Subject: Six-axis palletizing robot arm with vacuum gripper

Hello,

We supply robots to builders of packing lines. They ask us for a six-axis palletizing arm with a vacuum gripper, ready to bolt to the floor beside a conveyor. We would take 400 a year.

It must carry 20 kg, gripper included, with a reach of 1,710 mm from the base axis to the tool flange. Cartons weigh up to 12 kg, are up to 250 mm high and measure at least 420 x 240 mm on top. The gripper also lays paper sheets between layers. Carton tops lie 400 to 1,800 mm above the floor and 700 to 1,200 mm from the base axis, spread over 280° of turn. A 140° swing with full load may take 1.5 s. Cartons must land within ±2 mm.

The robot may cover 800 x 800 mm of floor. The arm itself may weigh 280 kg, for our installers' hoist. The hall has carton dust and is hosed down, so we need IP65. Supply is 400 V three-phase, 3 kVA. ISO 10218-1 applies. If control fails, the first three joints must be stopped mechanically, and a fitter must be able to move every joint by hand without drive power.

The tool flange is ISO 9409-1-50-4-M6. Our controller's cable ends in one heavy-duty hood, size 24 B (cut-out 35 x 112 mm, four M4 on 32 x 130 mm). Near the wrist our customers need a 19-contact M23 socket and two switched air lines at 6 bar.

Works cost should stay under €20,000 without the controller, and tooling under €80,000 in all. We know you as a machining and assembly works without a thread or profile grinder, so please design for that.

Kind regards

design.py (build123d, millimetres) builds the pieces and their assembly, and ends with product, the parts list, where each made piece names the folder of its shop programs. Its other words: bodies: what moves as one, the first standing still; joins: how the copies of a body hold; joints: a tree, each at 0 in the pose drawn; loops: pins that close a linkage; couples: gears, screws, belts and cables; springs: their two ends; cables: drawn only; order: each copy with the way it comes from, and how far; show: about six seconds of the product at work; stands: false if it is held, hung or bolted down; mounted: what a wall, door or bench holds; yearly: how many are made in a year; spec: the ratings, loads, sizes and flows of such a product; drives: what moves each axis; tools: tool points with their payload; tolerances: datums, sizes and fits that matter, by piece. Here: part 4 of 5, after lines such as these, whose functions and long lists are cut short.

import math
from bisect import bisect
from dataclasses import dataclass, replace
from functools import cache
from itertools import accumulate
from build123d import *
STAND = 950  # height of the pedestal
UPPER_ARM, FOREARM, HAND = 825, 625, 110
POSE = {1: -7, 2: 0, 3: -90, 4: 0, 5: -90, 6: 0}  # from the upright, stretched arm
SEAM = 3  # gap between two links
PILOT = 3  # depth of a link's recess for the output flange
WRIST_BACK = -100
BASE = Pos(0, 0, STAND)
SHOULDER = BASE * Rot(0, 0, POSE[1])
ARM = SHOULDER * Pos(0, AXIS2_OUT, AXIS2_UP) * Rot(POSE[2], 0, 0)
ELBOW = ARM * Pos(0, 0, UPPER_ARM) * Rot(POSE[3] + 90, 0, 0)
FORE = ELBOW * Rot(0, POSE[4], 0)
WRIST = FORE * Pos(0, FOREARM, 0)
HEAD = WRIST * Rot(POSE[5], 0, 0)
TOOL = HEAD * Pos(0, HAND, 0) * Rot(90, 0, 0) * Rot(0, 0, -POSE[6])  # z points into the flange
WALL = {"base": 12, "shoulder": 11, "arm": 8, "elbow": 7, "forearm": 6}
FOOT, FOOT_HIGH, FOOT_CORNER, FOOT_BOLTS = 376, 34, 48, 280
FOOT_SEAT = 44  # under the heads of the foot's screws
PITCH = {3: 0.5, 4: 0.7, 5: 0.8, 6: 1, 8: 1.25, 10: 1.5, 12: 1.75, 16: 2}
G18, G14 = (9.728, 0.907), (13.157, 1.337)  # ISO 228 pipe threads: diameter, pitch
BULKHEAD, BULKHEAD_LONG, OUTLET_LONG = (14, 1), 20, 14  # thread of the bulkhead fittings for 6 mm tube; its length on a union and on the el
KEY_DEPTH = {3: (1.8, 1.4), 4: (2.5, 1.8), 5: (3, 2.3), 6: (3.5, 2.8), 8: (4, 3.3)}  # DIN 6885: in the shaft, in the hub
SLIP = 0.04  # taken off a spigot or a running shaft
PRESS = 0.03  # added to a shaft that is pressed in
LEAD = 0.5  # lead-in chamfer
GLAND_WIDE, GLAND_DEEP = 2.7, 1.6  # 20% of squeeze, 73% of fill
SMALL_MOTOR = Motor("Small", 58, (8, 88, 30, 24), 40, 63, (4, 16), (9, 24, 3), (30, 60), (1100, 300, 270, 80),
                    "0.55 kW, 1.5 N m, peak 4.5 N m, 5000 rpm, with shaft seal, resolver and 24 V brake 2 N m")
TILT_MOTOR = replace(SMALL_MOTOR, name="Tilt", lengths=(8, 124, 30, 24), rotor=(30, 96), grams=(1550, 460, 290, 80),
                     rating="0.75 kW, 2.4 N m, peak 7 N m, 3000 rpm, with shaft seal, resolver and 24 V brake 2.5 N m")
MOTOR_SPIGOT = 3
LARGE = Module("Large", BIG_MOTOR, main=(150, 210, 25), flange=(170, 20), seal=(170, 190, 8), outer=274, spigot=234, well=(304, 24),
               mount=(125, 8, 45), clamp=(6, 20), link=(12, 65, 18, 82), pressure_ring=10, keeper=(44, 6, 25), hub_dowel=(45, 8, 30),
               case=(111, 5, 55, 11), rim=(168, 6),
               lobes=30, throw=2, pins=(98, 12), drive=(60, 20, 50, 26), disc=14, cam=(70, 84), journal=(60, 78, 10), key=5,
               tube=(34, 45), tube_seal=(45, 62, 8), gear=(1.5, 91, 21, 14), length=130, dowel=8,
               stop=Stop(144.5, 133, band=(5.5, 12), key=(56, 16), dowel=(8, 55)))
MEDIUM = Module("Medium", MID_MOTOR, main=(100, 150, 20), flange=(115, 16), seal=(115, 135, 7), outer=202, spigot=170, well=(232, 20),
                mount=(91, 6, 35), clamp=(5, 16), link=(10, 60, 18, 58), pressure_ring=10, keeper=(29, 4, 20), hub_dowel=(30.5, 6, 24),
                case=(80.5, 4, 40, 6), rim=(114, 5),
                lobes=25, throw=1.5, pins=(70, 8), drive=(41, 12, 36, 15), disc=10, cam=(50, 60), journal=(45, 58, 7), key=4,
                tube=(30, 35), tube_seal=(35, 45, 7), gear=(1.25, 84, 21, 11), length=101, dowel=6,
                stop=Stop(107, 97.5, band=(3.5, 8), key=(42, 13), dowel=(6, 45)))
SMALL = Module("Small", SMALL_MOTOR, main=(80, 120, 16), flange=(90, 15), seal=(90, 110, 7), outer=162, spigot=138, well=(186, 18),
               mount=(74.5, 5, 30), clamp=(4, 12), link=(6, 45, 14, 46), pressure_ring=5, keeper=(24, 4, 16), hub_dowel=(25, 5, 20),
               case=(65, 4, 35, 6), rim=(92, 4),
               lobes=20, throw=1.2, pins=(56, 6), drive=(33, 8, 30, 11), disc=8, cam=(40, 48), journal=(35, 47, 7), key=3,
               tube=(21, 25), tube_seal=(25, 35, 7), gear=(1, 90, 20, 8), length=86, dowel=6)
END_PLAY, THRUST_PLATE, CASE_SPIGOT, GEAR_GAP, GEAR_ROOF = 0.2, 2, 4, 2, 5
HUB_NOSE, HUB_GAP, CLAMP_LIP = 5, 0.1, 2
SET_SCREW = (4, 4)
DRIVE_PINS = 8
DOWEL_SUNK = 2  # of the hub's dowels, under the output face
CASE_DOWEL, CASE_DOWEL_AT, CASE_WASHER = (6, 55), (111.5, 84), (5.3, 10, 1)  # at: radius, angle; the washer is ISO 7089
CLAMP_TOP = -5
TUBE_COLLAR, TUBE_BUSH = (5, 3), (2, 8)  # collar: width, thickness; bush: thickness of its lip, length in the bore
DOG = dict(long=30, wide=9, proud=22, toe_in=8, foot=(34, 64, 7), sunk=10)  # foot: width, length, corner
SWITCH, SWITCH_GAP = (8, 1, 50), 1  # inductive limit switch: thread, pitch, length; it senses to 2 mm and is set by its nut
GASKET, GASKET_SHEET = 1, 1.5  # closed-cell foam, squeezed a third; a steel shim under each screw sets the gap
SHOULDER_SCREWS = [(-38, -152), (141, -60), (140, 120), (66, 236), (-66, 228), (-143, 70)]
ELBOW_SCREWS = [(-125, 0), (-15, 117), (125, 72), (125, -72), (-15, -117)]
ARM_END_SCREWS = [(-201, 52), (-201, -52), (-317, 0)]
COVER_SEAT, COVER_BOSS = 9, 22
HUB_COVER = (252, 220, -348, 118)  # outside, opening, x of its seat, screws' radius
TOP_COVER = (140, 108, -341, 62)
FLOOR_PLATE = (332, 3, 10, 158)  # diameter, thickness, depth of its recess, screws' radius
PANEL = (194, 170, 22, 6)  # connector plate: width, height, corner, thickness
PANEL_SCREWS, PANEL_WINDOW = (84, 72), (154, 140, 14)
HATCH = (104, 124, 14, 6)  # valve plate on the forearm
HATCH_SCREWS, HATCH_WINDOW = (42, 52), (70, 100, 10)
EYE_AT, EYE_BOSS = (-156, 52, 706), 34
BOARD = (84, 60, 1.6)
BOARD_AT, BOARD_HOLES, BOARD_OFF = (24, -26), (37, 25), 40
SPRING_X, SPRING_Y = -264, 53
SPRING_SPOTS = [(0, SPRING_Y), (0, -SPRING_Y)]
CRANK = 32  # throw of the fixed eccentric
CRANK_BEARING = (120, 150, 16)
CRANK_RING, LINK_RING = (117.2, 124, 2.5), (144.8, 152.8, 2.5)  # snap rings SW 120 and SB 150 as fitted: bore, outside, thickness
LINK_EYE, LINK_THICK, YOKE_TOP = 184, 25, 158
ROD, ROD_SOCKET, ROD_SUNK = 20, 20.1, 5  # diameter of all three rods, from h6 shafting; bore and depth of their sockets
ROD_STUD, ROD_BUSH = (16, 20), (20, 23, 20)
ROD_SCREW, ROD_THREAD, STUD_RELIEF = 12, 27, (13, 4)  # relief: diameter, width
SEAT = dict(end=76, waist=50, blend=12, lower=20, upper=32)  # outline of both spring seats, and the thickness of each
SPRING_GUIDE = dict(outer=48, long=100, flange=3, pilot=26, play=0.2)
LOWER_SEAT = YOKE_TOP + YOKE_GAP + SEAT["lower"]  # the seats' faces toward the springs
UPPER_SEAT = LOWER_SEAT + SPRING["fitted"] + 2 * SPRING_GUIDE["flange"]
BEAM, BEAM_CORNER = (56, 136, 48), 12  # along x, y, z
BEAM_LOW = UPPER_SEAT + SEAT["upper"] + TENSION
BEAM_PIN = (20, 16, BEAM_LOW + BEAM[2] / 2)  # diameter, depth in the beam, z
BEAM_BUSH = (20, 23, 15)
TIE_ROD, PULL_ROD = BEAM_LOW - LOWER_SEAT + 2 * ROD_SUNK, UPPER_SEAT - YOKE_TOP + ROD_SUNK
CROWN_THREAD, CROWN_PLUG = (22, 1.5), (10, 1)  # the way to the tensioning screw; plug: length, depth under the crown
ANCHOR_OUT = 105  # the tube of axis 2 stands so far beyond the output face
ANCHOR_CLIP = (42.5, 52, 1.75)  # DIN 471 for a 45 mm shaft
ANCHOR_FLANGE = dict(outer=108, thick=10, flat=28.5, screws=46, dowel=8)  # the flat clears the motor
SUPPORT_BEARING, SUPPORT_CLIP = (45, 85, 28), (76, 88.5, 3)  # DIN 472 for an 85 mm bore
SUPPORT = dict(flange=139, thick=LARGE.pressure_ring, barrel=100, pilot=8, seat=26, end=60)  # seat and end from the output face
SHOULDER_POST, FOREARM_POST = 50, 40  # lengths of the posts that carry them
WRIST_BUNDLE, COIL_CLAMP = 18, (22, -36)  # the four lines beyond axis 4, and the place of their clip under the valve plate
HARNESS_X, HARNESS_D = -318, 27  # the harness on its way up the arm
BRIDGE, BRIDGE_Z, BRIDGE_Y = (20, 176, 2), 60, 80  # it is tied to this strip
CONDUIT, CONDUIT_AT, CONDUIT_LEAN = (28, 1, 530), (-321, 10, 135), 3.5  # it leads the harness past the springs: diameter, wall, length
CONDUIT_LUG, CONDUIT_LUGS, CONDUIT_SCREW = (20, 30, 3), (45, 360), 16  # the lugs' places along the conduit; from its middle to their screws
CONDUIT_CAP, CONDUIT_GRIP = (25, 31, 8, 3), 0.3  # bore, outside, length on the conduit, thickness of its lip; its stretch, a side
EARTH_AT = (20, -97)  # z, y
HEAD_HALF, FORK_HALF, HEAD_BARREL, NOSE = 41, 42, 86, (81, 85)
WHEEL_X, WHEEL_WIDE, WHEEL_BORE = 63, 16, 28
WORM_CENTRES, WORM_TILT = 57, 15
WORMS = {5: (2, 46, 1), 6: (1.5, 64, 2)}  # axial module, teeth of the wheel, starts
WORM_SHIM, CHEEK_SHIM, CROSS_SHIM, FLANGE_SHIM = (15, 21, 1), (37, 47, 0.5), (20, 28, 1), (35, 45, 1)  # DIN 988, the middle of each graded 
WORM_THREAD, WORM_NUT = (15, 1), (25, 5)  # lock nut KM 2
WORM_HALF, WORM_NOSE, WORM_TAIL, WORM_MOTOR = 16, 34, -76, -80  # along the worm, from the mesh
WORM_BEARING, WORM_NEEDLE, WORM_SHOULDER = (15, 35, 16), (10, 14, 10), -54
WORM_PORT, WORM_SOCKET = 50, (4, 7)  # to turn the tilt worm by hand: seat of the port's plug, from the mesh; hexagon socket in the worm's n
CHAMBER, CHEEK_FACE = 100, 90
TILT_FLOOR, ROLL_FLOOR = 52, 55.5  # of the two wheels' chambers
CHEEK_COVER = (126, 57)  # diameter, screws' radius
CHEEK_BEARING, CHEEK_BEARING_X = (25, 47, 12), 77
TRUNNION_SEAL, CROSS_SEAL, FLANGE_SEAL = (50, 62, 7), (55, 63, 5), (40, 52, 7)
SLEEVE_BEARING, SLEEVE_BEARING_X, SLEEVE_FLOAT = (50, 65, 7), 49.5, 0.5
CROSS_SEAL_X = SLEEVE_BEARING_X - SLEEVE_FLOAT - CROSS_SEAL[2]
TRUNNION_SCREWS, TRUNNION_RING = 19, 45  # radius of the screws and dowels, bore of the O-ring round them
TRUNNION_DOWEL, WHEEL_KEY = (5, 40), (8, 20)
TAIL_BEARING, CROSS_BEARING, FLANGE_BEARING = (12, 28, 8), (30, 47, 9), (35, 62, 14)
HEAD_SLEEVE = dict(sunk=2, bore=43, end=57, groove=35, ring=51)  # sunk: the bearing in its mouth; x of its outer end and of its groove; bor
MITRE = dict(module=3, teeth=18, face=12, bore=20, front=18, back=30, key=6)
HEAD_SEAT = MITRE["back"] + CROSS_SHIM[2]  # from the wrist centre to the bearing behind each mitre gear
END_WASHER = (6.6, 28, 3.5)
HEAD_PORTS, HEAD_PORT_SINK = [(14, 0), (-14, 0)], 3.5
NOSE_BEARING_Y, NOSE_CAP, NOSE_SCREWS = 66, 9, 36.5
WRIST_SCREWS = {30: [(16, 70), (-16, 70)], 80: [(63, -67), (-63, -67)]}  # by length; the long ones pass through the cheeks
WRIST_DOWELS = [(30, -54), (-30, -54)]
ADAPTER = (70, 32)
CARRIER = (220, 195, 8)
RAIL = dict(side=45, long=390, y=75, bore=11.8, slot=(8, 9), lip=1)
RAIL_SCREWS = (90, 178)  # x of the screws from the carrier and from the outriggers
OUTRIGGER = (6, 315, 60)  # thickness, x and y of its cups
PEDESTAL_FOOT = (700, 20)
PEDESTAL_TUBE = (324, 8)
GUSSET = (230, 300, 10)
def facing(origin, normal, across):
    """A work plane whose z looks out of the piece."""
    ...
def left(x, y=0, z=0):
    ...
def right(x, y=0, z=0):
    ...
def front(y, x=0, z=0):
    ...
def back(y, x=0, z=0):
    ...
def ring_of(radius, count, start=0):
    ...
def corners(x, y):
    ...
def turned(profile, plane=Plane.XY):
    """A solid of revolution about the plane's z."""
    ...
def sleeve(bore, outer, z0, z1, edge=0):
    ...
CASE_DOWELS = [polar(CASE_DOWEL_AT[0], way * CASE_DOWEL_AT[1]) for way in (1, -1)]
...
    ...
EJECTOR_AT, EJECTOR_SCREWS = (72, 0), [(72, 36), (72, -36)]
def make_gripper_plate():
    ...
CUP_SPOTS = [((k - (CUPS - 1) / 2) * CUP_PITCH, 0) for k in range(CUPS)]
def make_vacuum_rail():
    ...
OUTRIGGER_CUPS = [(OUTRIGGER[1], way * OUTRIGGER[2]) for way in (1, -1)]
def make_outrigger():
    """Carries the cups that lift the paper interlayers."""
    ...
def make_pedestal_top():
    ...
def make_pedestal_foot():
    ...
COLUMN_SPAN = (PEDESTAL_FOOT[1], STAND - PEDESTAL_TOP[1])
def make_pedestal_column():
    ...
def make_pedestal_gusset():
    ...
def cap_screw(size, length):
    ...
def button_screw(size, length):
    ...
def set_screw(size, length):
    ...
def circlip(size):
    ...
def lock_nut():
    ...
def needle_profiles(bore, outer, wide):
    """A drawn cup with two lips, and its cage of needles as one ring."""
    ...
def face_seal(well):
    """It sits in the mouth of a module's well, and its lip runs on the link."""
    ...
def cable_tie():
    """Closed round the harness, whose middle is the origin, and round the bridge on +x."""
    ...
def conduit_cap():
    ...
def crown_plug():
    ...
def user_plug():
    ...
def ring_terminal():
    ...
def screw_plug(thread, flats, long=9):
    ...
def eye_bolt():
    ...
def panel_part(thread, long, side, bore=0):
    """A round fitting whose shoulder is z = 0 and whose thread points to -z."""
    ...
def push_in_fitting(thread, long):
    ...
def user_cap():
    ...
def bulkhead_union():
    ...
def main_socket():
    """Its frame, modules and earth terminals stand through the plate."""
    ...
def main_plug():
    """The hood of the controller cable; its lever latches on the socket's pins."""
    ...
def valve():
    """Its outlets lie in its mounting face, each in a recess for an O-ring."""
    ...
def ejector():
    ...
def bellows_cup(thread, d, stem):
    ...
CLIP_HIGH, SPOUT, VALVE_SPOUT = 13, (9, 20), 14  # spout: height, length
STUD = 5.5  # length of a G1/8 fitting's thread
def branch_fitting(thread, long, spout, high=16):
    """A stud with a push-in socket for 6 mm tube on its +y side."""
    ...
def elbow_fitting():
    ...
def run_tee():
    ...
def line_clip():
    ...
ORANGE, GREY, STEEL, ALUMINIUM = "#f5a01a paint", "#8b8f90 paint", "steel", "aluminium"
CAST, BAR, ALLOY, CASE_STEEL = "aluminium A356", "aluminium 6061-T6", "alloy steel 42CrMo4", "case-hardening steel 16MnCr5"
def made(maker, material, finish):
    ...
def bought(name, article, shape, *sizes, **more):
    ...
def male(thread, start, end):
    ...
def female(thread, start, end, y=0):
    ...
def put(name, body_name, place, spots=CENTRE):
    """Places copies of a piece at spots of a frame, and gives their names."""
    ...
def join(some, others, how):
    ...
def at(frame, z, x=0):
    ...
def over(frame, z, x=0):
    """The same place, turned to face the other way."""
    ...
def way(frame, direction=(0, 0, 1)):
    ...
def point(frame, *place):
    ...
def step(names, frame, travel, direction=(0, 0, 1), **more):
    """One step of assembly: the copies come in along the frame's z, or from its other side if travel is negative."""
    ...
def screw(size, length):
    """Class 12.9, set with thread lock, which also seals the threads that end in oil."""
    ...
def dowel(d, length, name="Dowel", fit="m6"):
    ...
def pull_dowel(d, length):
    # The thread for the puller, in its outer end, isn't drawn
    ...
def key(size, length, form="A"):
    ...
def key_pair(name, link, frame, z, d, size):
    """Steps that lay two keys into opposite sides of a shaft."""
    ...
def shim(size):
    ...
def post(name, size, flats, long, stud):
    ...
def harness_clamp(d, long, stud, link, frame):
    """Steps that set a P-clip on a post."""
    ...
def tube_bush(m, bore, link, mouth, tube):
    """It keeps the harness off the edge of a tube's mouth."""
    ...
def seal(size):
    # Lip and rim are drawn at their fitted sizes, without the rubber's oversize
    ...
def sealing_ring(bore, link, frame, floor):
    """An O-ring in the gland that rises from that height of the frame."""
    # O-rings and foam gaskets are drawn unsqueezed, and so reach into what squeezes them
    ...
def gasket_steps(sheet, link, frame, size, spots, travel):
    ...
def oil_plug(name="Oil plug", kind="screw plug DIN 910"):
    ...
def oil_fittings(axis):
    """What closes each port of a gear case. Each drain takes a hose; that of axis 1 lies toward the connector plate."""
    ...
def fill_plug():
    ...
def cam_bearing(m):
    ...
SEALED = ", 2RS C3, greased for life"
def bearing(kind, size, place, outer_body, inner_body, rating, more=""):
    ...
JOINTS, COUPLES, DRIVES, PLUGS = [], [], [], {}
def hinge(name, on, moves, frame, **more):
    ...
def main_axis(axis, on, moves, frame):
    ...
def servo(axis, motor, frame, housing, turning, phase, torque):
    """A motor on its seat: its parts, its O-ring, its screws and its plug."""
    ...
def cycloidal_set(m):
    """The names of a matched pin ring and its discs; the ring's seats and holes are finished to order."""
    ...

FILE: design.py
def module(axis, m, makers, frame, housing, link, torque):
    """Lays out one joint module, and gives the group in which it is built on the bench."""
    shaft, rotor = f"eccentric {axis}", f"rotor {axis}"
    clamp_, hub_, flange_, shaft_, roller_, plate_, gear_, pinion_, case_, tube_ = makers
    ring_, disc_ = cycloidal_set(m)
    turn = POSE[1] if axis == 1 else 0  # of the output in its housing
    slow, fast = frame * Rot(0, 0, turn), frame * Rot(0, 0, -m.lobes * turn)
    ring = put(ring_, housing, frame)
    main = bearing("crossed roller bearing", m.main, at(frame, m.z_seat), housing, link, MAIN_RATING[m.name])
    clamp = put(made(clamp_, "steel C45" if m is SMALL else ALLOY, "blackened steel"), housing, frame)
    clamp_screws = put(screw(*m.clamp), housing, at(frame, CLAMP_TOP - m.clamp[0]), m.clamp_spots)
    hoop_steps = [step(put(made(HOOP_MAKERS[axis], "stainless steel 304", "stainless steel"), housing, at(frame, m.z_clamp)), frame, 40)] if m.stop else []
    output_seal = join(put(seal(m.seal), housing, over(frame, CLAMP_TOP - 0.3)), clamp, "press")
    hub = put(made(hub_, ALLOY, STEEL), link, slow)
    flange = put(made(flange_, ALLOY, STEEL), link, slow)
    keepers = put(screw(*m.keeper[1:]), link, at(slow, -m.keeper[1] - 0.5), ring_of(m.keeper[0], 2, 90))
    hub_dowels = join(join(put(pull_dowel(*m.hub_dowel[1:]), link, at(slow, -DOWEL_SUNK), m.hub_dowel_spots), flange, "press"), hub, "press")
    clock = join(put(dowel(m.dowel, 2 * m.dowel), link, at(slow, -m.dowel, m.drive[0])), flange, "press")
    tube_seal = join(put(seal(m.tube_seal), link, over(slow, -0.3)), flange, "press")
    drive_spots = ring_of(m.drive[0], DRIVE_PINS)
    drive_pins = join(put(dowel(*m.drive[1:3], "Drive pin", "s4"), link, at(slow, m.z_hub + drive_pin_depth(m) - m.drive[2]), drive_spots), hub, "press")
    # The ring pins come with the set, graded in steps of 0.002 to give it its play.
    rollers = put(made(roller_, "bearing steel 100Cr6", "ground steel"), link, at(slow, m.z_plate + END_PLAY), drive_spots)
    ring_pins = put(dowel(m.pins[1], 2 * m.disc + m.rim[1], "Ring pin", "h5"), housing, at(frame, m.z_plate + END_PLAY), ring_of(m.pins[0], m.lobes + 1))
    eccentric = put(made(shaft_, CASE_STEEL, "ground steel"), shaft, fast)
    nose = bearing("thin section bearing", m.journal, at(frame, m.z_hub + 1), link, shaft, JOURNAL_RATING[m.name])
    tail = bearing("thin section bearing", m.journal, at(frame, m.z_floor - m.journal[2]), housing, shaft, JOURNAL_RATING[m.name])
    join([nose[1], tail[1]], eccentric, "press")
    hinge(shaft, housing, shaft, frame)
    discs, cages = [], []
    half_lobe = next(k for k in range(DRIVE_PINS) if 2 * (k * m.lobes % DRIVE_PINS) == DRIVE_PINS) * 360 / DRIVE_PINS
    for k, (x, z0, _) in enumerate(cam_spans(m)):
        name, cam = f"disc {axis}{'ab'[k]}", at(fast, m.z_hub - (k + 1) * (m.disc + END_PLAY), x)
        discs += put(disc_, name, cam * Rot(0, 0, k * half_lobe + (m.lobes + 1) * turn))
        cages += join(put(cam_bearing(m), name, cam), discs[k:], "press")
        hinge(name, shaft, name, at(fast, z0, x))
        COUPLES.append({"follows": name, "drive": f"axis {axis}", "ratio": SENSE[axis] * (m.lobes + 1), "between": [discs[k], rollers[0]], "planet": True})
    plate = put(made(plate_, "spring steel", STEEL), housing, at(frame, m.z_plate - THRUST_PLATE))
    gear_key = put(key(m.key, m.gear[3]), shaft, at(fast, (m.z_floor + m.z_gear) / 2, m.journal[0] / 2 - KEY_DEPTH[m.key][0]))
    gear = join(put(made(gear_, ALLOY, STEEL), shaft, at(fast, m.z_gear - m.gear[3])), eccentric, "press")
    case = put(made(case_, BAR, ALUMINIUM), housing, frame)
    rear = over(frame, -m.length)
    case_steps = [step(put(screw(*m.case[1:3]), housing, at(rear, CASE_WASHER[2] if m is LARGE else 0), m.case_spots), rear, 60)]
    if m is LARGE:
        washers = put(bought("Washer M5", "ISO7089 M5", turned, sleeve(*CASE_WASHER[:2], 0, CASE_WASHER[2])), housing, rear, m.case_spots)
        case_dowels = join(join(put(pull_dowel(*CASE_DOWEL), housing, rear, CASE_DOWELS), case, "press"), ring, "press")
        case_steps = [step(washers, rear, 20), *case_steps, step(case_dowels, rear, 60)]
    tube = join(put(made(tube_, CASE_STEEL, STEEL), housing, frame), case, "press")
    oil = [put(name, housing, rear, [spot])[0] for spot, name in zip(oil_spots(m), oil_fittings(axis))]
    tube_steps = [step(sealing_ring(m.tube[1], housing, frame, -m.length), frame, -20), step(tube, frame, -m.length - ANCHOR_OUT - 10),
                  tube_bush(m, BUSH_BORE[m.name], housing, at(rear, ANCHOR_FLANGE["thick"] if axis == 2 else TUBE_COLLAR[1]), tube)]
    if axis == 2:
        thick = ANCHOR_FLANGE["thick"]
        tube_steps += [step(join(put(dowel(ANCHOR_FLANGE["dowel"], 2 * thick), housing, at(rear, -thick), ANCHOR_DOWELS), tube, "press"), rear, 30),
                       step(put(screw(8, 25), housing, at(rear, thick), ANCHOR_SCREWS), rear, 40),
                       *harness_clamp(HARNESS_D, SHOULDER_POST, 10, housing, rear * Pos(*POST_SPOT))]
    seat, phase = at(frame, -m.length, m.offset), 180 + (180 + m.lobes * turn * m.gear[1]) / m.gear[2]
    motor, motor_ring, motor_steps = servo(axis, m.motor, seat, housing, rotor, phase, torque)
    wheel_at = at(frame, m.z_gear - m.gear[3] - 1, m.offset) * Rot(0, 0, phase)
    wheel, grub_at = put(made(pinion_, ALLOY, STEEL), rotor, wheel_at), wheel_at * front(m.motor.shaft[0] / 2 + SET_SCREW[1], z=pinion_cuts(m)[0].plane.origin.Z).location
    grub = put(bought("Set screw M4x4 with thread lock", "ISO4026 M4x4", set_screw, *SET_SCREW), rotor, grub_at)
    hinge(rotor, housing, rotor, seat)
    main_axis(axis, *((link, housing) if axis == 3 else (housing, link)), over(frame, 0) if axis in (2, 3) else frame)
    COUPLES.extend([{"follows": shaft, "drive": f"axis {axis}", "ratio": -SENSE[axis] * m.lobes, "between": [discs[0], rollers[2]], "planet": True},
                    {"follows": rotor, "drive": shaft, "ratio": -m.gear[1] / m.gear[2], "between": wheel + gear}])
    return {"group": f"module {axis}", "steps": [
        {"put": ring},
        {"group": f"output {axis}", "steps": [
            {"put": hub}, step(drive_pins, frame, -40), step(main, frame, 40),
            *([step(put(fill_plug(), link, at(slow, m.z_clamp - HUB_GAP), FILL_SPOT), frame, 30)] if m is LARGE else []),
            *[step(sealing_ring(bore, link, frame, m.z_clamp - floor), frame, 20) for bore, floor in ((m.main[0] - 5, GLAND_DEEP), (m.tube_seal[1], HUB_GAP))],
            step(flange, frame, 20), step(keepers, frame, 40), step(hub_dowels, frame, 40), step(tube_seal, frame, 20), step(clock, frame, 20)]},
        step([f"@output {axis}"], frame, 80), step(sealing_ring(m.main[1], housing, frame, m.z_clamp - CLAMP_LIP - GLAND_DEEP), frame, 40),
        *hoop_steps, step(clamp, frame, 40), step(clamp_screws, frame, 40), step(output_seal, frame, 30),
        step(ring_pins, frame, -50), step(rollers, frame, -50),
        *[{"group": f"disc {axis}{tag}", "steps": [{"put": [disc]}, step([cage], frame, -20)]} for tag, disc, cage in zip("ab", discs, cages)],
        # Bearings and gear are pressed on with the shaft's other end on the anvil; the whole then slides into hub and pin ring.
        {"group": shaft, "steps": [
            {"put": eccentric}, step([f"@disc {axis}a"], frame, 50), step(nose, frame, 20), step([f"@disc {axis}b"], frame, -60),
            step(plate, frame, -50), step(gear_key, fast, 10, (1, 0, 0)), step(gear, frame, -40), step(tail, frame, -20)]},
        step([f"@{shaft}"], frame, -70),
        step(sealing_ring(m.main[1], housing, frame, m.z_case), frame, -50),
        step(case, frame, -50), *case_steps, step(oil, frame, -20), *tube_steps,
        {"group": f"motor {axis}", "steps": [{"put": motor}, step(motor_ring, frame, 50), step(wheel, frame, 40), step(grub, grub_at, 20)]},
        step([f"@motor {axis}"], frame, -60), *motor_steps]}


MAIN_RATING = {"Large": 128, "Medium": 50.9, "Small": 42.1}  # static, kN
JOURNAL_RATING = {"Large": 11.4, "Medium": 5.6, "Small": 3.4}
CAM_RATING = {"Large": 46, "Medium": 25, "Small": 15}  # dynamic, kN: 4900, 3600 and 8000 h under unbroken rated torque at 15 rpm
BUSH_BORE = {"Large": 31, "Medium": HARNESS_D, "Small": 19}  # only the medium one grips the harness
SWITCH_OUT = -PILOT - DOG["proud"] - SWITCH_GAP - LARGE.z_seat
SENSE = {1: 1, 2: -1, 3: 1, 4: 1}  # how each module's output turns in its housing when the axis turns forward


def seat_module(axis, m, frame, housing):
    """Steps that put a module into its casting, with the limit switches and seam seal round it."""
    steps, seat, casting = [], at(frame, m.z_seat), [f"{housing.capitalize()}-1"]
    if axis <= 2:
        switch = bought("Limit switch", "inductive limit switch M8x1, senses 2 mm, 24 V, normally closed, with lock nut", panel_part, SWITCH, SWITCH[2] - SWITCH_OUT,
                        [(6, 0), (6, 4), (4, 4), (4, SWITCH_OUT)], material="brass", finish="nickel", grams=20, threads=male(SWITCH, 0, SWITCH_OUT - SWITCH[2]))
        steps.append(step(put(switch, housing, seat, switch_spots(m, axis)), frame, 90))
    screws = put(screw(*m.mount[1:]), housing, at(frame, CLAMP_TOP - m.mount[1]), m.mount_spots)
    lip = put(bought(f"Seam seal {m.well[0] + 4}", f"face lip seal for a {m.well[0] + 4} mm bore, made to order", face_seal, m.well[0], material="rubber NBR",
                     finish="black rubber"), housing, at(frame, -SEAM - PILOT - track_thickness(axis)))
    steps += [step([f"@module {axis}"], frame, m.length + sum(m.motor.lengths) + 10), step(screws, frame, 60)]
    if m.stop:
        steps.append(step(join(put(pull_dowel(*m.stop.dowel), housing, at(frame, CLAMP_TOP), m.seat_dowel_spots), casting, "press"), frame, 70))
    return [*steps, step(join(lip, casting, "press"), frame, 20)]


def link_screws(m, frame, link):
    return put(screw(*m.link[:2]), link, at(frame, m.link[2] + m.pressure_ring), m.link_spots)


def link_steps(m, ring, frame, link, travel):
    return [step(put(made(ring, ALLOY, "blackened steel"), link, at(frame, m.link[2])), frame, travel), step(link_screws(m, frame, link), frame, travel)]


def stop_dog(axis, m, frame, link):
    place = frame * dog_place(m, axis)
    return [step(put(made(make_stop_dog, ALLOY, "blackened steel"), link, place), place, 20),
            step(put(screw(6, 12), link, at(place, DOG["sunk"] - DOG_SINK), DOG_SCREWS), place, 40)]


def cover_steps(cover, sheet, link, frame, spots):
    lid = put(made(cover, CAST, ORANGE), link, at(frame, GASKET))
    return [*gasket_steps(sheet, link, frame, 6, spots, 150), step(lid, frame, 150), step(put(screw(6, 20), link, at(frame, GASKET + COVER_SEAT), spots), frame, 80)]


F1, F2, F3, F4 = BASE * JOINT1.location, SHOULDER * JOINT2.location, ELBOW * JOINT3.location, ELBOW * JOINT4.location
PANEL_FRAME, HATCH_FRAME = at(BASE * PANEL_SEAT.location, GASKET), at(FORE * HATCH_SEAT.location, GASKET)
BOARD_FRAME = over(PANEL_FRAME * Pos(*BOARD_AT), -BOARD_OFF)


def pedestal():
    """MAG welded with fillets all round, and levelled on eight M20 floor anchors that belong to the site."""
    # The top is drilled and tapped after welding, but not milled flat
    foot = put(made(make_pedestal_foot, "mild steel S235", GREY), "base", Location())
    column = join(put(made(make_pedestal_column, "mild steel S235", GREY), "base", Location()), foot, "weld")
    ribs = [put(made(make_pedestal_gusset, "mild steel S235", GREY), "base",
                Rot(0, 0, 45 + 90 * k) * back(GUSSET[2] / 2, PEDESTAL_TUBE[0] / 2, PEDESTAL_FOOT[1]).location)[0] for k in range(4)]
    join(join(ribs, foot, "weld"), column, "weld")
    plate = join(put(made(make_pedestal_top, "mild steel S235", GREY), "base", Pos(0, 0, COLUMN_SPAN[1])), column, "weld")
    return [{"put": foot}, step(column, BASE, 50), step(ribs, BASE, STAND), step(plate, BASE, 50)]


def air_fitting(thread=G18, long=STUD, label="Air fitting", article="G1/8"):
    return bought(label, f"hose connector {article} for 6 mm tube, with sealing ring, 10 bar", push_in_fitting, thread, long, material="brass", finish="nickel",
                  threads=male(thread, 0, -long))


def panel_piece(name):
    if name == "Bulkhead union":
        return bought(name, "bulkhead hose connector M14x1, for 6 mm tube at both ends, with sealing ring, 10 bar", bulkhead_union, material="brass", finish="nickel",
                      threads=male(BULKHEAD, 0, -BULKHEAD_LONG))
    thread = PANEL_PARTS[name][0]
    article, finish, long, side = {
        "User socket": ("circular socket M23, 19 contacts, keyed", "nickel", 14, [(14, 0), (14, 4), (M23[0] / 2, 4), (M23[0] / 2, USER_SOCKET), (9.5, USER_SOCKET), (9.5, 16)]),
        "Service socket": ("circular socket M12, 8 contacts, keyed", "nickel", 12, [(10, 0), (10, 4), (7, 4), (7, 14), (5, 14), (5, 9)]),
        "Muffler": ("pneumatic silencer G1/8", "black plastic", 6, [(8, 0), (8, 26, 2)]),
        "Brake selector": ("rotary switch, 7 positions, 1 pole, 24 V 2 A, with knob", "black plastic", 20, [(13, 0), (13, 3), (9, 4), (8, 17, 1)]),
        "Release button": ("panel push button 16 mm, momentary, 3 A", "stainless steel", 22, [(9.5, 0), (9.5, 2, LEAD), (6, 2), (6, 3.5)])}[name]
    coupling = male(M23, USER_SOCKET - USER_PLUG[0] - 2, USER_SOCKET) if name == "User socket" else []
    return bought(name, article, panel_part, thread, long, side, material="brass", finish=finish, grams=30, threads=male(thread, 0, -min(long, 10)) + coupling)


def connector_panel():
    face, socket_at = at(PANEL_FRAME, PANEL[3]), at(PANEL_FRAME, PANEL[3], MAIN_SOCKET["at"][0])
    plate = put(made(make_connector_plate, "aluminium 5052-H32", "black paint"), "base", PANEL_FRAME)
    contacts = "a power module of 20 contacts 500 V AC 16 A, four signal modules of 25 contacts 50 V 4 A, and earth terminals"
    socket = put(bought("Controller socket", f"heavy-duty panel socket 24 B, with {contacts}", main_socket, material="aluminium", finish="dark grey paint",
                        grams=380), "base", socket_at)
    hood = join(put(bought("Controller plug", f"heavy-duty plug hood 24 B, side entry M32, keyed, with latch, {contacts}", main_plug, material="PA6-GF30",
                           finish="dark grey paint", grams=520), "base", socket_at), socket, "snap")
    posts = put(post("Standoff", 3, 5.5, BOARD_OFF, 5), "base", at(BOARD_FRAME, -BOARD_OFF), corners(*BOARD_HOLES))
    cap = bought("Socket cap", "sealing cap M23 for a circular socket", user_cap, material="brass", finish="nickel", threads=female(M23, -USER_PLUG[0], 0))
    return [{"group": "panel", "steps": [
                {"put": plate}, step(socket, face, 30), step(put(screw(4, 10), "base", at(face, 4), MAIN_SCREWS), face, 40),
                *[step(put(panel_piece(name), "base", face, spots), face, 40) for name, (_, spots) in PANEL_PARTS.items()],
                step(posts, face, -20), step(put(made(make_brake_board, "FR4", "green plastic"), "base", BOARD_FRAME), face, -20),
                step(put(screw(3, 8), "base", at(BOARD_FRAME, BOARD[2]), corners(*BOARD_HOLES)), face, -20)]},
            *gasket_steps(make_connector_gasket, "base", at(PANEL_FRAME, -GASKET), 5, corners(*PANEL_SCREWS), 30),
            step(["@panel"], face, 80), step(put(screw(5, 16), "base", face, corners(*PANEL_SCREWS)), face, 40), step(hood, face, 30),
            step(put(cap, "base", at(face, USER_SOCKET), PANEL_PARTS["User socket"][1]), face, 20)]


def base():
    casting = put(made(make_base, CAST, ORANGE), "base", BASE)
    floor = over(BASE, FLOOR_PLATE[2] - GASKET)
    return [{"group": "base", "steps": [
                {"put": casting}, module(1, LARGE, LARGE_MAKERS, F1, "base", "shoulder", (880, 2300)), *seat_module(1, LARGE, F1, "base"),
                *gasket_steps(make_floor_gasket, "base", at(floor, -GASKET), 5, ring_of(FLOOR_PLATE[3], 6), 30),
                step(put(made(make_floor_plate, "aluminium 5052-H32", ALUMINIUM), "base", floor), floor, 30),
                step(put(screw(5, 12), "base", at(floor, FLOOR_PLATE[1]), ring_of(FLOOR_PLATE[3], 6)), floor, 30)]},
            step(["@base"], BASE, 50), step(put(screw(16, 65), "base", at(BASE, FOOT_SEAT), corners(FOOT_BOLTS / 2, FOOT_BOLTS / 2)), BASE, 110)]


def shoulder():
    casting, turned_on = put(made(make_shoulder, CAST, ORANGE), "shoulder", SHOULDER), SHOULDER * JOINT1.location
    eye = bought("Lifting eye", "eye bolt DIN580 M12, 340 kg, steel C15E, zinc-plated", eye_bolt, material="steel", finish="zinc steel",
                 threads=male((12, PITCH[12]), 0, -20.5))
    return [{"group": "shoulder", "steps": [{"put": casting}, *stop_dog(1, LARGE, turned_on, "shoulder"),
                                            step(put(eye, "shoulder", SHOULDER * Pos(*EYE_AT)), BASE, 30)]},
            tube_bush(LARGE, BUSH_BORE["Large"], "base", F1, ["Large cable tube-1"]),
            step(["@shoulder"], BASE, 50), *link_steps(LARGE, make_large_pressure_ring, turned_on, "shoulder", 420),
            module(2, LARGE, (*LARGE_MAKERS[:-1], make_anchor_tube), F2, "shoulder", "upper arm", (880, 2300)), *seat_module(2, LARGE, F2, "shoulder")]


def inside_step(names, frame, *moves):
    """Copies that go in through an opening: straight moves from their place outward."""
    return {"put": names, "path": [way(frame, move) for move in moves]}


CRANK_FRAME = ARM * left(SPRING_X, z=CRANK).location
SPRING_FRAME = ARM * Pos(SPRING_X, 0, 0)
SPRINGS, LOOPS = [], []


def spring_set():
    """The group in which the cartridge is built on the bench; a press holds the springs at 8.4 kN while the beam is screwed on.

    The upper seat then rests on the beam, so that the tie rods carry the preload, and link and pull rod slide freely."""
    low, high, beam_at = at(SPRING_FRAME, LOWER_SEAT), over(SPRING_FRAME, UPPER_SEAT), at(SPRING_FRAME, BEAM_LOW)
    hard, shafting, flange = ("aluminium 7075-T6", ALUMINIUM), ("hardened shaft steel", "ground steel"), SPRING_GUIDE["flange"]
    link = put(made(make_spring_link, "steel C45", "blackened steel"), "spring link", CRANK_FRAME)
    pull_rod = put(made(make_pull_rod, *shafting), "spring link", at(SPRING_FRAME, YOKE_TOP))
    beam = put(made(make_spring_beam, *hard), "spring beam", beam_at)
    tie_rods = put(made(make_tie_rod, *shafting), "spring beam", at(low, -ROD_SUNK), SPRING_SPOTS)
    lower, upper = put(made(make_lower_spring_seat, *hard), "spring beam", low), put(made(make_upper_spring_seat, *hard), "spring link", high)
    guides = [put(made(make_spring_guide, "acetal (POM)", "white plastic"), on, seat, SPRING_SPOTS) for on, seat in (("spring beam", low), ("spring link", high))]
    springs = put(made(make_balance_spring, "spring steel", "blackened steel"), "spring beam", at(low, flange), SPRING_SPOTS)
    SPRINGS.extend({"copy": spring, "from": ["spring beam", point(low, 0, y, flange)], "to": ["spring link", point(high, 0, -y, flange)]}
                   for spring, (_, y) in zip(springs, SPRING_SPOTS))

    def bush_step(name, size, mouth, holder):
        bush = bought(name, "wrapped bush {} x {} x {}".format(*size), turned, sleeve(size[0] + SLIP, size[1] + 2 * PRESS, -size[2], 0), material="bronze")
        return step(join(put(bush, "spring beam", mouth), holder, "press"), mouth, 30)
    pivots = [bush_step("Beam bush", BEAM_BUSH, SPRING_FRAME * side(way * BEAM[0] / 2, z=BEAM_PIN[2]).location, beam) for side, way in ((left, -1), (right, 1))]
    return {"group": "spring set", "steps": [
        {"put": lower}, bush_step("Guide bush", ROD_BUSH, low, lower), step(tie_rods, low, 30),
        step(put(screw(ROD_SCREW, 35), "spring beam", over(low, -SEAT["lower"]), SPRING_SPOTS), low, -50),
        *[step(names, low, TIE_ROD) for names in (guides[0], springs, guides[1], upper)],
        {"group": "beam", "steps": [{"put": beam}, *pivots]}, step(["@beam"], low, 60),
        step(put(screw(ROD_SCREW, 65), "spring beam", at(beam_at, BEAM[2]), SPRING_SPOTS), low, 80),
        {"group": "link", "steps": [{"put": link}, step(pull_rod, low, 40)]}, step(["@link"], low, -PULL_ROD)]}

def upper_arm():
    casting = put(made(make_upper_arm, CAST, ORANGE), "upper arm", ARM)
    cartridge, crown = spring_set(), ARM * CROWN.location
    # The cartridge is pinned in the arm on the bench. Link and pull rod slide aside for sleeve and screws, and take the eccentric unloaded.
    # Last, with the arm upright, the tensioning screw draws the upper seat onto the pull rod; backing it off frees the link again.
    slack = {name: way(ARM, (0, 0, -CRANK)) for name in ("Spring link-1", "Pull rod-1")}
    tensioner = put(screw(ROD_SCREW, 50), "spring link", at(SPRING_FRAME, UPPER_SEAT + SEAT["upper"]))
    plug = put(bought("Crown plug", "taper screw plug DIN906 M22x1.5, steel, hexagon socket 10", crown_plug, material="steel", finish="zinc steel",
                      threads=male(CROWN_THREAD, 0, -CROWN_PLUG[0])), "upper arm", at(crown, -CROWN_PLUG[1]))
    pins = [join(put(made(maker, ALLOY, STEEL), "upper arm", ARM * seat.location), casting, "press")
            for maker, seat in zip((make_outer_beam_pin, make_inner_beam_pin), BEAM_PIN_SEATS)]
    crank = put(made(make_spring_eccentric, ALLOY, STEEL), "shoulder", CRANK_FRAME)
    rings = bearing("thin section bearing", CRANK_BEARING, at(CRANK_FRAME, -CRANK_BEARING[2] / 2), "spring link", "shoulder", 28, SEALED)
    join(rings[1:], crank, "press")
    support = bearing("spherical roller bearing", SUPPORT_BEARING, at(F2, SUPPORT["seat"]), "upper arm", "shoulder", 98, SEALED)
    join(support[1:], ["Anchor tube-1"], "press")
    crank_ring, link_ring, support_clip = (
        put(bought(name, article, circlip, size, material="spring steel", flexible=True), on, place) for name, article, size, on, place in (
            ("Snap ring 120", "shaft circlip, flat wire snap ring SW 120", CRANK_RING, "shoulder", at(CRANK_FRAME, CRANK_GROOVE[0] + 0.05)),
            ("Snap ring 150", "bore circlip, flat wire snap ring SB 150", LINK_RING, "spring link", at(CRANK_FRAME, CRANK_BEARING[2] / 2 + 0.05)),
            ("Circlip 85", "bore circlip DIN 472 85 x 3", SUPPORT_CLIP, "upper arm", at(F2, SUPPORT_GROOVE[0] + 0.05))))
    clip = bought("Circlip 45", "external circlip DIN471 45 x 1.75", circlip, ANCHOR_CLIP, material="spring steel", flexible=True)
    clips = [put(clip, "shoulder", at(F2, start + 0.05)) for start, _ in anchor_grooves()]
    hinge("spring link", "shoulder", "spring link", CRANK_FRAME)
    JOINTS.append({"name": "spring stroke", "type": "slide", "on": "spring link", "moves": "spring beam", "at": point(SPRING_FRAME, 0, 0, LOWER_SEAT),
                   "axis": way(ARM), "range": [0, 2 * CRANK]})
    LOOPS.append({"between": ["spring beam", "upper arm"], "at": point(SPRING_FRAME, 0, 0, BEAM_PIN[2]), "axis": way(F2)})
    return [{"group": "upper arm", "steps": [
                {"put": casting},
                step(join(put(made(make_seal_track, "stainless steel 304", "stainless steel"), "upper arm", over(F2, -PILOT)), casting, "glue"), F2, -30),
                *stop_dog(2, LARGE, F2, "upper arm"), *stop_dog(3, MEDIUM, F3, "upper arm"),
                *harness_conduit(), cartridge, step(["@spring set"], ARM, -900),
                *[step(pin, ARM * seat.location, 90) for pin, seat in zip(pins, BEAM_PIN_SEATS)]]},
            step(["@upper arm"], F2, ANCHOR_OUT + 20), step(put(made(make_support_sleeve, "steel C45", "blackened steel"), "upper arm", F2), F2, 170, aside=slack),
            step(link_screws(LARGE, F2, "upper arm"), F2, 220, aside=slack),
            step(support, F2, 150, aside=slack), step(support_clip, F2, 120, aside=slack), step(clips[0], F2, 120),
            {"group": "eccentric", "steps": [{"put": crank}, step(rings, F2, 30), step(crank_ring, F2, 20)]},
            step(["@eccentric"], F2, 120), step(link_ring, F2, 100), step(clips[1], F2, 120), step(tensioner, crown, 380), step(plug, crown, 20),
            tube_bush(LARGE, BUSH_BORE["Large"], "shoulder", at(F2, ANCHOR_OUT), ["Anchor tube-1"]),
            *harness_bridge()]


def harness_conduit():
    """It goes in through the arm's open end ahead of the springs, and is screwed to the outer wall from outside."""
    frame, seats, stainless = ARM * CONDUIT_PLACE, [ARM * seat for seat in CONDUIT_SEATS], ("stainless steel 304", "stainless steel")
    tube, skin = put(made(make_harness_conduit, *stainless), "upper arm", frame), CONDUIT_LUG[2] + WALL["arm"]
    cap = bought("Conduit cap", f"push-on end bush for {CONDUIT[0]} mm conduit, bore {CONDUIT_CAP[0]}", conduit_cap, material="TPU", finish="black plastic")
    washer = bought("Bonded seal", "bonded seal M6, 6.7 x 11 x 1, nitrile, 400 bar", turned, sleeve(6.7, 11, 0, 1), material="steel", finish="zinc steel")
    bolt = bought("Button screw M6x16", "ISO7380 M6x16", button_screw, 6, 16)

    def at_lugs(name, z):
        return [put(name, "upper arm", at(seat, z))[0] for seat in seats]
    return [{"group": "conduit", "steps": [
                {"put": tube}, step(join(at_lugs(made(make_conduit_lug, *stainless), 0), tube, "weld"), seats[0], 20),
                *[step(join(put(cap, "upper arm", mouth), tube, "press"), mouth, 20) for mouth in (over(frame, 0), at(frame, CONDUIT[2]))]]},
            inside_step(["@conduit"], ARM, (SPRING_X - CONDUIT_AT[0], 0, 0), (0, 0, -900)),
            step(at_lugs(washer, skin), seats[0], 20), step(at_lugs(bolt, skin + 1), seats[0], 30)]


def harness_bridge():
    face = ARM * LUG_FACE.location
    bridge = put(made(make_harness_bridge, "stainless steel 304", "stainless steel"), "upper arm", face)
    tie = put(bought("Cable tie", "cable tie 7.6 x 200", cable_tie, material="PA6", finish="black plastic", flexible=True), "upper arm",
              ARM * Pos(HARNESS_X, 0, BRIDGE_Z) * Rot(0, 0, 180))
    terminal = put(bought("Earth terminal", "ring terminal M5, 2.5 mm2", ring_terminal, material="copper", finish="nickel"), "upper arm", face, [EARTH_AT])
    washer = bought("Toothed lock washer", "toothed lock washer DIN 6798 A 5.3", turned, sleeve(5.3, 10, 0, 0.6), material="spring steel", finish="zinc steel")
    return [step(bridge, face, 40), step(put(screw(5, 10), "upper arm", at(face, BRIDGE[2]), BRIDGE_SCREWS), face, 40),
            {"put": join(tie, bridge, "tie"), "in_place": "tied"},
            step(terminal, face, 40), step(put(washer, "upper arm", at(face, 1), [EARTH_AT]), face, 40),
            step(put(screw(5, 10), "upper arm", at(face, 1.6), [EARTH_AT]), face, 40)]


def harness_bush(m, bore, frame, link, casting):
    """It guides the greased harness loosely through a link's centre hole, and keeps it off the tube's edge."""
    bush = bought(f"Harness grommet {m.link[3]}", f"split rubber grommet {bore} x {m.link[3]} x 10", turned, sleeve(bore, m.link[3] + 0.6, 3, 13, 1.5),
                  material="rubber NBR", finish="black rubber")
    return join(put(bush, link, frame), casting, "press")


def elbow():
    casting = put(made(make_elbow, CAST, ORANGE), "elbow", ELBOW)
    return [{"group": "elbow", "steps": [
                {"put": casting},
                module(3, MEDIUM, MEDIUM_MAKERS, F3, "elbow", "upper arm", (360, 950)), *seat_module(3, MEDIUM, F3, "elbow"),
                module(4, SMALL, SMALL_MAKERS, F4, "elbow", "forearm", (110, 300)), *seat_module(4, SMALL, F4, "elbow")]},
            step(["@elbow"], F3, -50), *link_steps(MEDIUM, make_medium_pressure_ring, F3, "upper arm", 200),
            step(harness_bush(MEDIUM, HARNESS_D + 2, F3, "upper arm", ["Upper arm-1"]), F3, 200)]


def forearm():
    casting = put(made(make_forearm, CAST, ORANGE), "forearm", FORE)
    return [step(casting, F4, 30), *link_steps(SMALL, make_small_pressure_ring, F4, "forearm", 350),
            step(harness_bush(SMALL, WRIST_BUNDLE + 2, F4, "forearm", casting), F4, 350)]


def worm_set(axis, label):
    """The names of a matched worm and wheel; shaft ends, bores and holes are finished to order."""
    module, teeth, starts = WORMS[axis]
    return (bought(f"{label} worm", f"duplex worm shaft of a matched worm gear set, module {module}, {starts}-start, case-hardened and ground", worm, axis,
                   material=CASE_STEEL, finish="ground steel", threads=male(WORM_THREAD, WORM_SHOULDER - WORM_BEARING[2] + 2, WORM_TAIL)),
            bought(f"{label} worm wheel", f"throated wheel of a matched duplex worm gear set, module {module}, {teeth} teeth, spun-cast CuSn12Ni", worm_wheel, axis,
                   material="phosphor bronze", finish="bronze"))


def worm_drive(axis, x, worm_name, servo_motor, housing, torque):
    """A worm in its bearings, and the motor behind it."""
    size, teeth, starts = WORMS[axis]
    frame, name, phase = WRIST * worm_plane(x).location, f"worm {axis}", (POSE[5] - WORM_TILT) * teeth / starts
    inward = 180 * (x < 0)  # both plugs face the middle
    shaft = put(worm_name, name, frame * Rot(0, 0, phase))
    cage = "needle cage" if axis == 6 else name
    nose = [put(bought(f"Worm needle {part}", "drawn cup needle bearing {} x {} x {}".format(*WORM_NEEDLE), turned, profile, material="bearing steel",
                       finish="ground steel"), link, at(frame, WORM_NOSE - WORM_NEEDLE[2]))[0]
            for part, link, profile in zip(("cup", "cage"), ("forearm", cage), needle_profiles(*WORM_NEEDLE))]
    join(nose[:1], housing, "press")
    seat = WORM_SHOULDER - WORM_BEARING[2]
    thrust = bearing("double row angular contact bearing", WORM_BEARING, at(frame, seat), "forearm", name, 7)
    setting = put(shim(WORM_SHIM), name, at(frame, WORM_SHOULDER))
    nut = put(bought("Worm lock nut", "bearing lock nut KM 2, M15x1, with thread lock", lock_nut, material="steel", threads=female(WORM_THREAD, 0, -WORM_NUT[1])), name, at(frame, seat))
    spacer = put(made(make_worm_spacer, BAR, ALUMINIUM), "forearm", at(frame, WORM_MOTOR + MOTOR_SPIGOT))
    motor, ring, motor_steps = servo(axis, servo_motor, at(frame, WORM_MOTOR) * Rot(0, 0, inward), "forearm", name, phase - inward, torque)
    hinge(cage, "forearm", cage, frame)
    if cage != name:
        hinge(name, cage, name, frame)
    return shaft, [step(nose, frame, -140),
                   {"group": name, "steps": [{"put": shaft}, step(setting, frame, -30), step(thrust, frame, -30), step(nut, frame, -10)]},
                   step([f"@{name}"], frame, -140, lead=math.pi * size * starts, at=point(frame, 0, 0, 0)), step(spacer, frame, -40),
                   {"group": f"motor {axis}", "steps": [{"put": motor}, step(ring, frame, 40)]}, step([f"@motor {axis}"], frame, -50), *motor_steps]


def wrist():
    port, starboard = HEAD * left(0).location, HEAD * right(0).location
    nose = HEAD * facing((0, 0, 0), (0, 1, 0), (1, 0, 0)).location
    housing = put(made(make_wrist_housing, CAST, ORANGE), "forearm", WRIST)
    seals = [join(put(seal(size), "forearm", place), housing, "press")
             for size, place in ((TRUNNION_SEAL, at(port, TILT_FLOOR - TRUNNION_SEAL[2])), (CROSS_SEAL, at(starboard, CROSS_SEAL_X)))]
    head = put(made(make_wrist_head, CAST, "dark grey paint"), "head", HEAD)
    trunnion = put(made(make_trunnion, ALLOY, STEEL), "head", port)
    tilt_set, roll_set = worm_set(5, "Tilt"), worm_set(6, "Roll")
    tilt_wheel = put(tilt_set[1], "head", at(port, WHEEL_X))
    wheel_screws = put(screw(5, 40), "head", at(port, WHEEL_X + WHEEL_WIDE / 2), WHEEL_SCREWS)
    wheel_dowels = join(put(dowel(*TRUNNION_DOWEL), "head", at(port, WHEEL_X + WHEEL_WIDE / 2 - TRUNNION_DOWEL[1]), WHEEL_DOWELS), trunnion, "press")
    cross = put(made(make_cross_shaft, ALLOY, STEEL), "cross shaft", starboard)
    roll_wheel = join(put(roll_set[1], "cross shaft", at(starboard, WHEEL_X)), cross, "press")
    mitre_key = key(MITRE["key"], MITRE["back"] - MITRE["front"], "B")
    mitres = (("cross shaft", starboard), ("flange", nose))
    cross_keys, flange_keys = (key_pair(mitre_key, on, frame, (MITRE["front"] + MITRE["back"]) / 2, MITRE["bore"], MITRE["key"]) for on, frame in mitres)
    cross_keys += key_pair(key(*WHEEL_KEY), "cross shaft", starboard, CHEEK_BEARING_X - 1 - WHEEL_KEY[1] / 2, WHEEL_BORE, WHEEL_KEY[0])
    bevels = [put(made(make_bevel_gear, CASE_STEEL, STEEL), on, frame) for on, frame in mitres]
    cross_shim, flange_shim = (put(shim(size), on, at(frame, MITRE["back"])) for size, (on, frame) in zip((CROSS_SHIM, FLANGE_SHIM), mitres))
    tail = bearing("angular contact bearing", TAIL_BEARING, at(starboard, TAIL_X), "head", "cross shaft", 2.6)
    liner = join(put(made(make_head_sleeve, ALLOY, STEEL), "head", starboard), head, "press")
    liner_ring = sealing_ring(HEAD_SLEEVE["ring"], "head", starboard, SLEEVE_GROOVE[1] + (GLAND_WIDE - GLAND_DEEP) / 2)
    side = bearing("ball bearing", CROSS_BEARING, at(starboard, CROSS_BEARING_X), "head", "cross shaft", 5)
    floating = bearing("thin section bearing", SLEEVE_BEARING, at(starboard, SLEEVE_BEARING_X), "forearm", "head", 6.1)
    join([side[0], floating[1]], liner, "press")
    flange = put(made(make_tool_flange, ALLOY, STEEL), "flange", nose)
    pair = [bearing("angular contact bearing", FLANGE_BEARING, at(nose, y), "head", "flange", 12.6) for y in (NOSE_BEARING_Y, HEAD_SEAT)]
    join(bevels[0] + bevels[1], cross + flange, "press")
    cap = put(made(make_nose_cap, BAR, "black anodised aluminium"), "head", nose)
    washer = made(make_end_washer, ALLOY, STEEL)
    # At 63% and 72% of efficiency; the amplifiers hold the peaks to what the teeth bear.
    tilt_worm, tilt_steps = worm_drive(5, -WHEEL_X, tilt_set[0], TILT_MOTOR, housing, (69, 160))
    roll_worm, roll_steps = worm_drive(6, WHEEL_X, roll_set[0], SMALL_MOTOR, housing, (34, 80))
    main_axis(5, "forearm", "head", starboard)
    main_axis(6, "head", "flange", at(nose, HAND))
    hinge("cross shaft", "head", "cross shaft", starboard)
    COUPLES.extend([{"follows": "worm 5", "drive": "axis 5", "ratio": WORMS[5][1] / WORMS[5][2], "between": tilt_worm + tilt_wheel},
                    {"follows": "cross shaft", "drive": "axis 6", "ratio": -1, "between": bevels[0] + bevels[1]},
                    {"follows": "worm 6", "drive": "cross shaft", "ratio": WORMS[6][1] / WORMS[6][2], "between": roll_worm + roll_wheel},
                    {"follows": "needle cage", "drive": "axis 5", "ratio": WORMS[6][1] / WORMS[6][2], "between": roll_worm + roll_wheel, "planet": True}])
    covers = []  # the shims under them preload the cheek bearings, through trunnion and cross shaft
    for frame, plane, on, turn in ((port, left(0), "head", -15), (starboard, right(0), "cross shaft", 15)):
        cheek = WRIST * plane.location * Rot(0, 0, turn)
        covers += [step(bearing("angular contact bearing", CHEEK_BEARING, at(frame, CHEEK_BEARING_X), "forearm", on, 7.4), frame, 30),
                   step(put(shim(CHEEK_SHIM), "forearm", at(cheek, CHEEK_BEARING_X + CHEEK_BEARING[2])), frame, 30),
                   step(sealing_ring(CHAMBER, "forearm", cheek, CHEEK_FACE - GLAND_DEEP), frame, 30),
                   step(join(put(made(make_cheek_cover, BAR, ORANGE), "forearm", cheek), housing, "press"), frame, 40),
                   step(put(screw(4, 12), "forearm", at(cheek, CHEEK_FACE + 5), ring_of(CHEEK_COVER[1], 6)), frame, 30),
                   step(put(oil_plug(), "forearm", at(cheek, CHEEK_FACE + 13)), frame, 20)]
    rear = WRIST * back(WRIST_BACK).location  # this face is set with liquid flange sealant, which isn't drawn
    bolts = [name for long, spots in WRIST_SCREWS.items() for name in put(screw(8, long), "forearm", WRIST * wrist_screw_seat(long).location, spots)]
    # The head shares its gear oil with the roll worm's chamber, through the open bearing in its sleeve, and is drained at its own two plugs.
    # A measured fill leaves 30% of air, so that a warm-up of 40 K puts 0.2 bar on lip seals that hold 0.5.
    ports = HEAD * back(HEAD_PORT_SINK - HEAD_BARREL / 2).location
    access = WRIST * worm_plane(-WHEEL_X, WORM_PORT).location
    return [{"group": "wrist", "steps": [
                {"put": housing}, step(join(put(dowel(6, 12), "forearm", at(rear, -6), WRIST_DOWELS), housing, "press"), rear, 20),
                step(seals[0], port, 70), tilt_steps[0], roll_steps[0],
                {"group": "head", "steps": [{"put": head}, step(tail, port, 20),
                                            inside_step(bevels[0], HEAD, (-25, 0, 0), (0, 120, 0)),
                                            step(put(fill_plug(), "head", ports, HEAD_PORTS), ports, 20)]},
                step(["@head"], nose, 140),
                {"group": "head sleeve", "steps": [{"put": liner}, step(liner_ring, starboard, -20), step(side, starboard, -30)]},
                step(["@head sleeve"], starboard, 80), step(seals[1], starboard, 70), step(floating, starboard, 70),
                {"group": "trunnion", "steps": [{"put": trunnion}, step(sealing_ring(TRUNNION_RING, "head", port, HEAD_HALF), port, -20)]},
                step(["@trunnion"], port, 80), step(tilt_wheel, port, 60), step(wheel_dowels, port, 80), step(wheel_screws, port, 80),
                {"group": "cross shaft", "steps": [{"put": cross}, step(cross_shim, starboard, -80), *cross_keys]},
                step(["@cross shaft"], starboard, 150), step(roll_wheel, starboard, 60), *covers, *tilt_steps[1:], *roll_steps[1:],
                step(put(fill_plug(), "forearm", access), access, 40),
                {"group": "spindle", "steps": [
                    {"put": flange},
                    {"group": "nose cap", "steps": [{"put": cap}, step(join(put(seal(FLANGE_SEAL), "head", over(nose, NOSE[1] + NOSE_CAP)), cap, "press"), nose, 20)]},
                    step(["@nose cap"], nose, -90), step(pair[0], nose, -80), step(put(made(make_nose_spacer, BAR, ALUMINIUM), "head", nose), nose, -70),
                    step(put(made(make_flange_spacer, "steel C45", STEEL), "flange", nose), nose, -70),
                    step(pair[1], nose, -40), step(flange_shim, nose, -20), *flange_keys,
                    step(bevels[1], nose, -30), step(put(washer, "flange", at(nose, MITRE["front"])), nose, -20),
                    step(put(bought("Screw M6x16 with thread lock", "ISO4762 M6x16", cap_screw, 6, 16), "flange", over(nose, MITRE["front"] - END_WASHER[2])), nose, -30)]},
                step(sealing_ring(FLANGE_BEARING[1], "head", nose, NOSE[1] - GLAND_DEEP), nose, 20),
                step(["@spindle"], nose, 90), step(put(screw(4, 16), "head", at(nose, NOSE[1] + NOSE_CAP), ring_of(NOSE_SCREWS, 6)), nose, 40)]},
            step(["@wrist"], F4, 200), step(bolts, F4, 200)]


def valve_plate():
    face = at(HATCH_FRAME, HATCH[3])
    unit = bought("Solenoid valve", "5/2 solenoid valve, monostable, outlets in its mounting face, supply G1/8, 24 V 1 W", valve, material="aluminium", finish=ALUMINIUM,
                  grams=110, threads=[*(thread for _, y in VALVE_SCREWS[:2] for thread in female((3, PITCH[3]), 0, -8, y)),
                                      *female(G18, VALVE_SUPPLY[1], VALVE_SUPPLY[1] + 8, VALVE_SUPPLY[0])])
    stud = dict(material="brass", finish="nickel", threads=male(G18, 0, -STUD))
    blank = bought("Port plug", "blanking plug G1/8, with sealing ring", screw_plug, G18, 13, STUD, **stud)
    feeds = (bought("Supply tee", "swivel run tee hose connector G1/8 for 6 mm tube, with sealing ring, 10 bar", run_tee, **stud),
             bought("Supply elbow", "swivel elbow hose connector G1/8 for 6 mm tube, with sealing ring, 10 bar", branch_fitting, G18, STUD, VALVE_SPOUT, **stud))
    plug = bought("User plug", "circular cable plug M23, 19 contacts, keyed, straight", user_plug, material="brass", finish="nickel", grams=70,
                  threads=female(M23, -USER_PLUG[0], 0))
    inlets = [HATCH_FRAME * facing((x, *VALVE_SUPPLY), (0, 0, -1), (0, -x, 0)).location for x, _ in VALVE_PORTS[::2]]  # their spouts face each other
    return [{"group": "valves", "steps": [
                {"put": put(made(make_valve_plate, "aluminium 5052-H32", ORANGE), "forearm", HATCH_FRAME)},
                step([sealing_ring(VALVE_RING, "forearm", HATCH_FRAME * Pos(*spot), -GLAND_DEEP)[0] for spot in VALVE_PORTS], face, -20),
                step(put(unit, "forearm", HATCH_FRAME, [(x, 0) for x, _ in VALVE_PORTS[::2]]), face, -20), step(put(screw(3, 12), "forearm", face, VALVE_SCREWS), face, 30),
                step([put(name, "forearm", inlet)[0] for name, inlet in zip(feeds, inlets)], face, -20),
                *harness_clamp(WRIST_BUNDLE, FOREARM_POST, HATCH[3], "forearm", HATCH_FRAME * facing((*HATCH_POST[0], 0), (0, 0, -1), (0, -1, 0)).location),
                step(put(air_fitting(), "forearm", face, VALVE_PORTS[1::2]), face, 20), step(put(blank, "forearm", face, VALVE_PORTS[::2]), face, 20),
                step(put(panel_piece("User socket"), "forearm", face, HATCH_SOCKET), face, 40)]},
            *gasket_steps(make_valve_plate_gasket, "forearm", at(HATCH_FRAME, -GASKET), 5, corners(*HATCH_SCREWS), 30),
            step(["@valves"], face, 60), step(put(screw(5, 16), "forearm", face, corners(*HATCH_SCREWS)), face, 30),
            step(put(plug, "forearm", at(face, USER_SOCKET), HATCH_SOCKET), face, 20)]


def covers():
    hub, cap = ARM * left(HUB_COVER[2]).location, ARM * left(TOP_COVER[2], z=UPPER_ARM).location
    clip = bought("Line clip", "screw-in cable clip M4 for 6 mm", line_clip, material="PA6", finish="black plastic", threads=male((4, PITCH[4]), 0, -7))
    outlet = bought("Elbow fitting", "swivel bulkhead elbow hose connector M14x1, for 6 mm tube at both ends, 10 bar", elbow_fitting, material="brass",
                    finish="black plastic", threads=male(BULKHEAD, 0, -OUTLET_LONG))
    return [step(put(outlet, "upper arm", ARM * AIR_OUTLET.location), ARM * AIR_OUTLET.location, 20),
            *cover_steps(make_shoulder_cover, make_shoulder_gasket, "shoulder", SHOULDER * SHOULDER_FACE.location, SHOULDER_SCREWS),
            *cover_steps(make_elbow_cover, make_elbow_gasket, "elbow", ELBOW * ELBOW_FACE.location, ELBOW_SCREWS),
            *cover_steps(make_spring_cover, make_spring_cover_gasket, "upper arm", ARM * ARM_END_FACE.location, ARM_END_SCREWS),
            *[step(sealing_ring(size[1], "upper arm", seat, -GLAND_DEEP), seat, 20) for size, seat in ((HUB_COVER, hub), (TOP_COVER, cap))],
            step(put(made(make_hub_cover, BAR, ORANGE), "upper arm", hub), hub, 20),
            step(put(screw(5, 12), "upper arm", at(hub, 4), ring_of(HUB_COVER[3], 4, 45)), hub, 30),
            step(put(made(make_top_cover, BAR, ORANGE), "upper arm", cap), cap, 20),
            step(put(screw(4, 12), "upper arm", at(cap, 3), ring_of(TOP_COVER[3], 3)), cap, 30),
            *[step(put(clip, link, frame * plane.location), frame * plane.location, 20)
              for link, frame, planes in (("upper arm", ARM, ARM_CLIPS), ("elbow", ELBOW, ELBOW_CLIPS)) for plane in planes]]


PLATE_FRAME = at(TOOL, -ADAPTER[1] - CARRIER[2])
RAIL_FRAMES = [PLATE_FRAME * Pos(0, side * RAIL["y"], -RAIL["side"] / 2) for side in (1, -1)]

def gripper():
    adapter = put(made(make_gripper_adapter, BAR, ALUMINIUM), "flange", TOOL)
    cup = bought("Suction cup", "bellows suction cup 50 mm, 1.5 folds, G1/4 male with flow valve, 66 N", bellows_cup, G14, 50, 14, material="silicone",
                 finish="#b9c25a plastic", grams=35, threads=male(G14, 0, -9))
    paper_cup = bought("Interlayer suction cup", "bellows suction cup 40 mm on a spring plunger M16x1, 42 N", bellows_cup, M16, 40, 62, material="silicone",
                       finish="#b9c25a plastic", grams=70, threads=male(M16, 0, -9))
    blank = bought("Rail plug", "screw plug DIN 910 G1/4", screw_plug, G14, 17, material="brass", finish="nickel", threads=male(G14, 0, -9))
    face = at(PLATE_FRAME, CARRIER[2])
    steps = [{"put": put(made(make_gripper_plate, "aluminium 5052-H32", ALUMINIUM), "flange", PLATE_FRAME)}]
    for frame in RAIL_FRAMES:
        ends = frame * left(-RAIL["long"] / 2).location, frame * right(RAIL["long"] / 2).location
        steps += [step(put(made(make_vacuum_rail, "aluminium 6063-T6", ALUMINIUM), "flange", frame), frame, -20),
                  step(put(cup, "flange", over(frame, -RAIL["side"] / 2), CUP_SPOTS), frame, -20), step(put(blank, "flange", ends[0]), ends[0], 20),
                  step(put(air_fitting(G14, 11, "Vacuum fitting", "G1/4"), "flange", ends[1]), ends[1], 20)]
    steps.append(step(put(screw(6, 16), "flange", face, corners(RAIL_SCREWS[0], RAIL["y"])), face, 30))
    for frame in (PLATE_FRAME, PLATE_FRAME * Rot(0, 0, 180)):
        steps += [step(put(made(make_outrigger, "aluminium 5052-H32", "dark grey paint"), "flange", frame), frame, 20),
                  step(put(paper_cup, "flange", over(frame, 0), OUTRIGGER_CUPS), frame, -20)]
    pump = bought("Vacuum ejector", "two-circuit vacuum ejector, 6 bar, air-piloted, with blow-off, silencer and 24 V vacuum switch", ejector, material="PA6", finish="black plastic", grams=180)
    steps += [step(put(screw(6, 16), "flange", at(PLATE_FRAME, OUTRIGGER[0]), corners(RAIL_SCREWS[1], RAIL["y"])), face, 30),
              step(put(pump, "flange", face, [EJECTOR_AT]), face, 20), step(put(screw(4, 12), "flange", at(face, 5), EJECTOR_SCREWS), face, 40)]
    return [{"group": "adapter", "steps": [{"put": adapter}, step(join(put(dowel(6, 12), "flange", at(TOOL, -6), TOOL_DOWEL), adapter, "press"), TOOL, 20)]},
            step(["@adapter"], TOOL, -20), {"group": "gripper", "steps": steps}, step(["@gripper"], TOOL, -60),
            step(put(screw(6, 50), "flange", over(PLATE_FRAME, 0), TOOL_SCREWS), TOOL, -60)]


# Each line comes with its plug on the far end and bare crimped contacts on the other. It is drawn in from the far end, so that no plug
# passes a joint, and its contacts click into the controller socket, from which they can be released again.
# The harness goes in, and the gears get their oil and grease, before the covers go on; neither has a step
ORDER = [*pedestal(), *base(), *shoulder(), *upper_arm(), *elbow(), *forearm(), *wrist(), *valve_plate(), *connector_panel(), *covers(), *gripper()]


# ---------------------------------------------------------------- Cables and hoses
FRAMES = {"base": BASE, "shoulder": SHOULDER, "upper arm": ARM, "elbow": ELBOW, "forearm": FORE, "flange": PLATE_FRAME}
BEND, TRUNK_BEND, COIL_BEND = 3.6, 38, 30  # a single line's radius in diameters; the radii of the harness and of its slack coil
LANE, CONDUIT_LANE, TIGHT_LANE = 9.7, 8.8, 5.5  # of a line from the middle of the harness
POWER, SIGNAL, AIR, EARTH = "#d8641c plastic", "black rubber", "#2a3f66 plastic", "#8fb52a plastic"
CABLES = []


def on(link, *places):
    return [(link, (FRAMES[link] * Pos(*place)).position) for place in places]
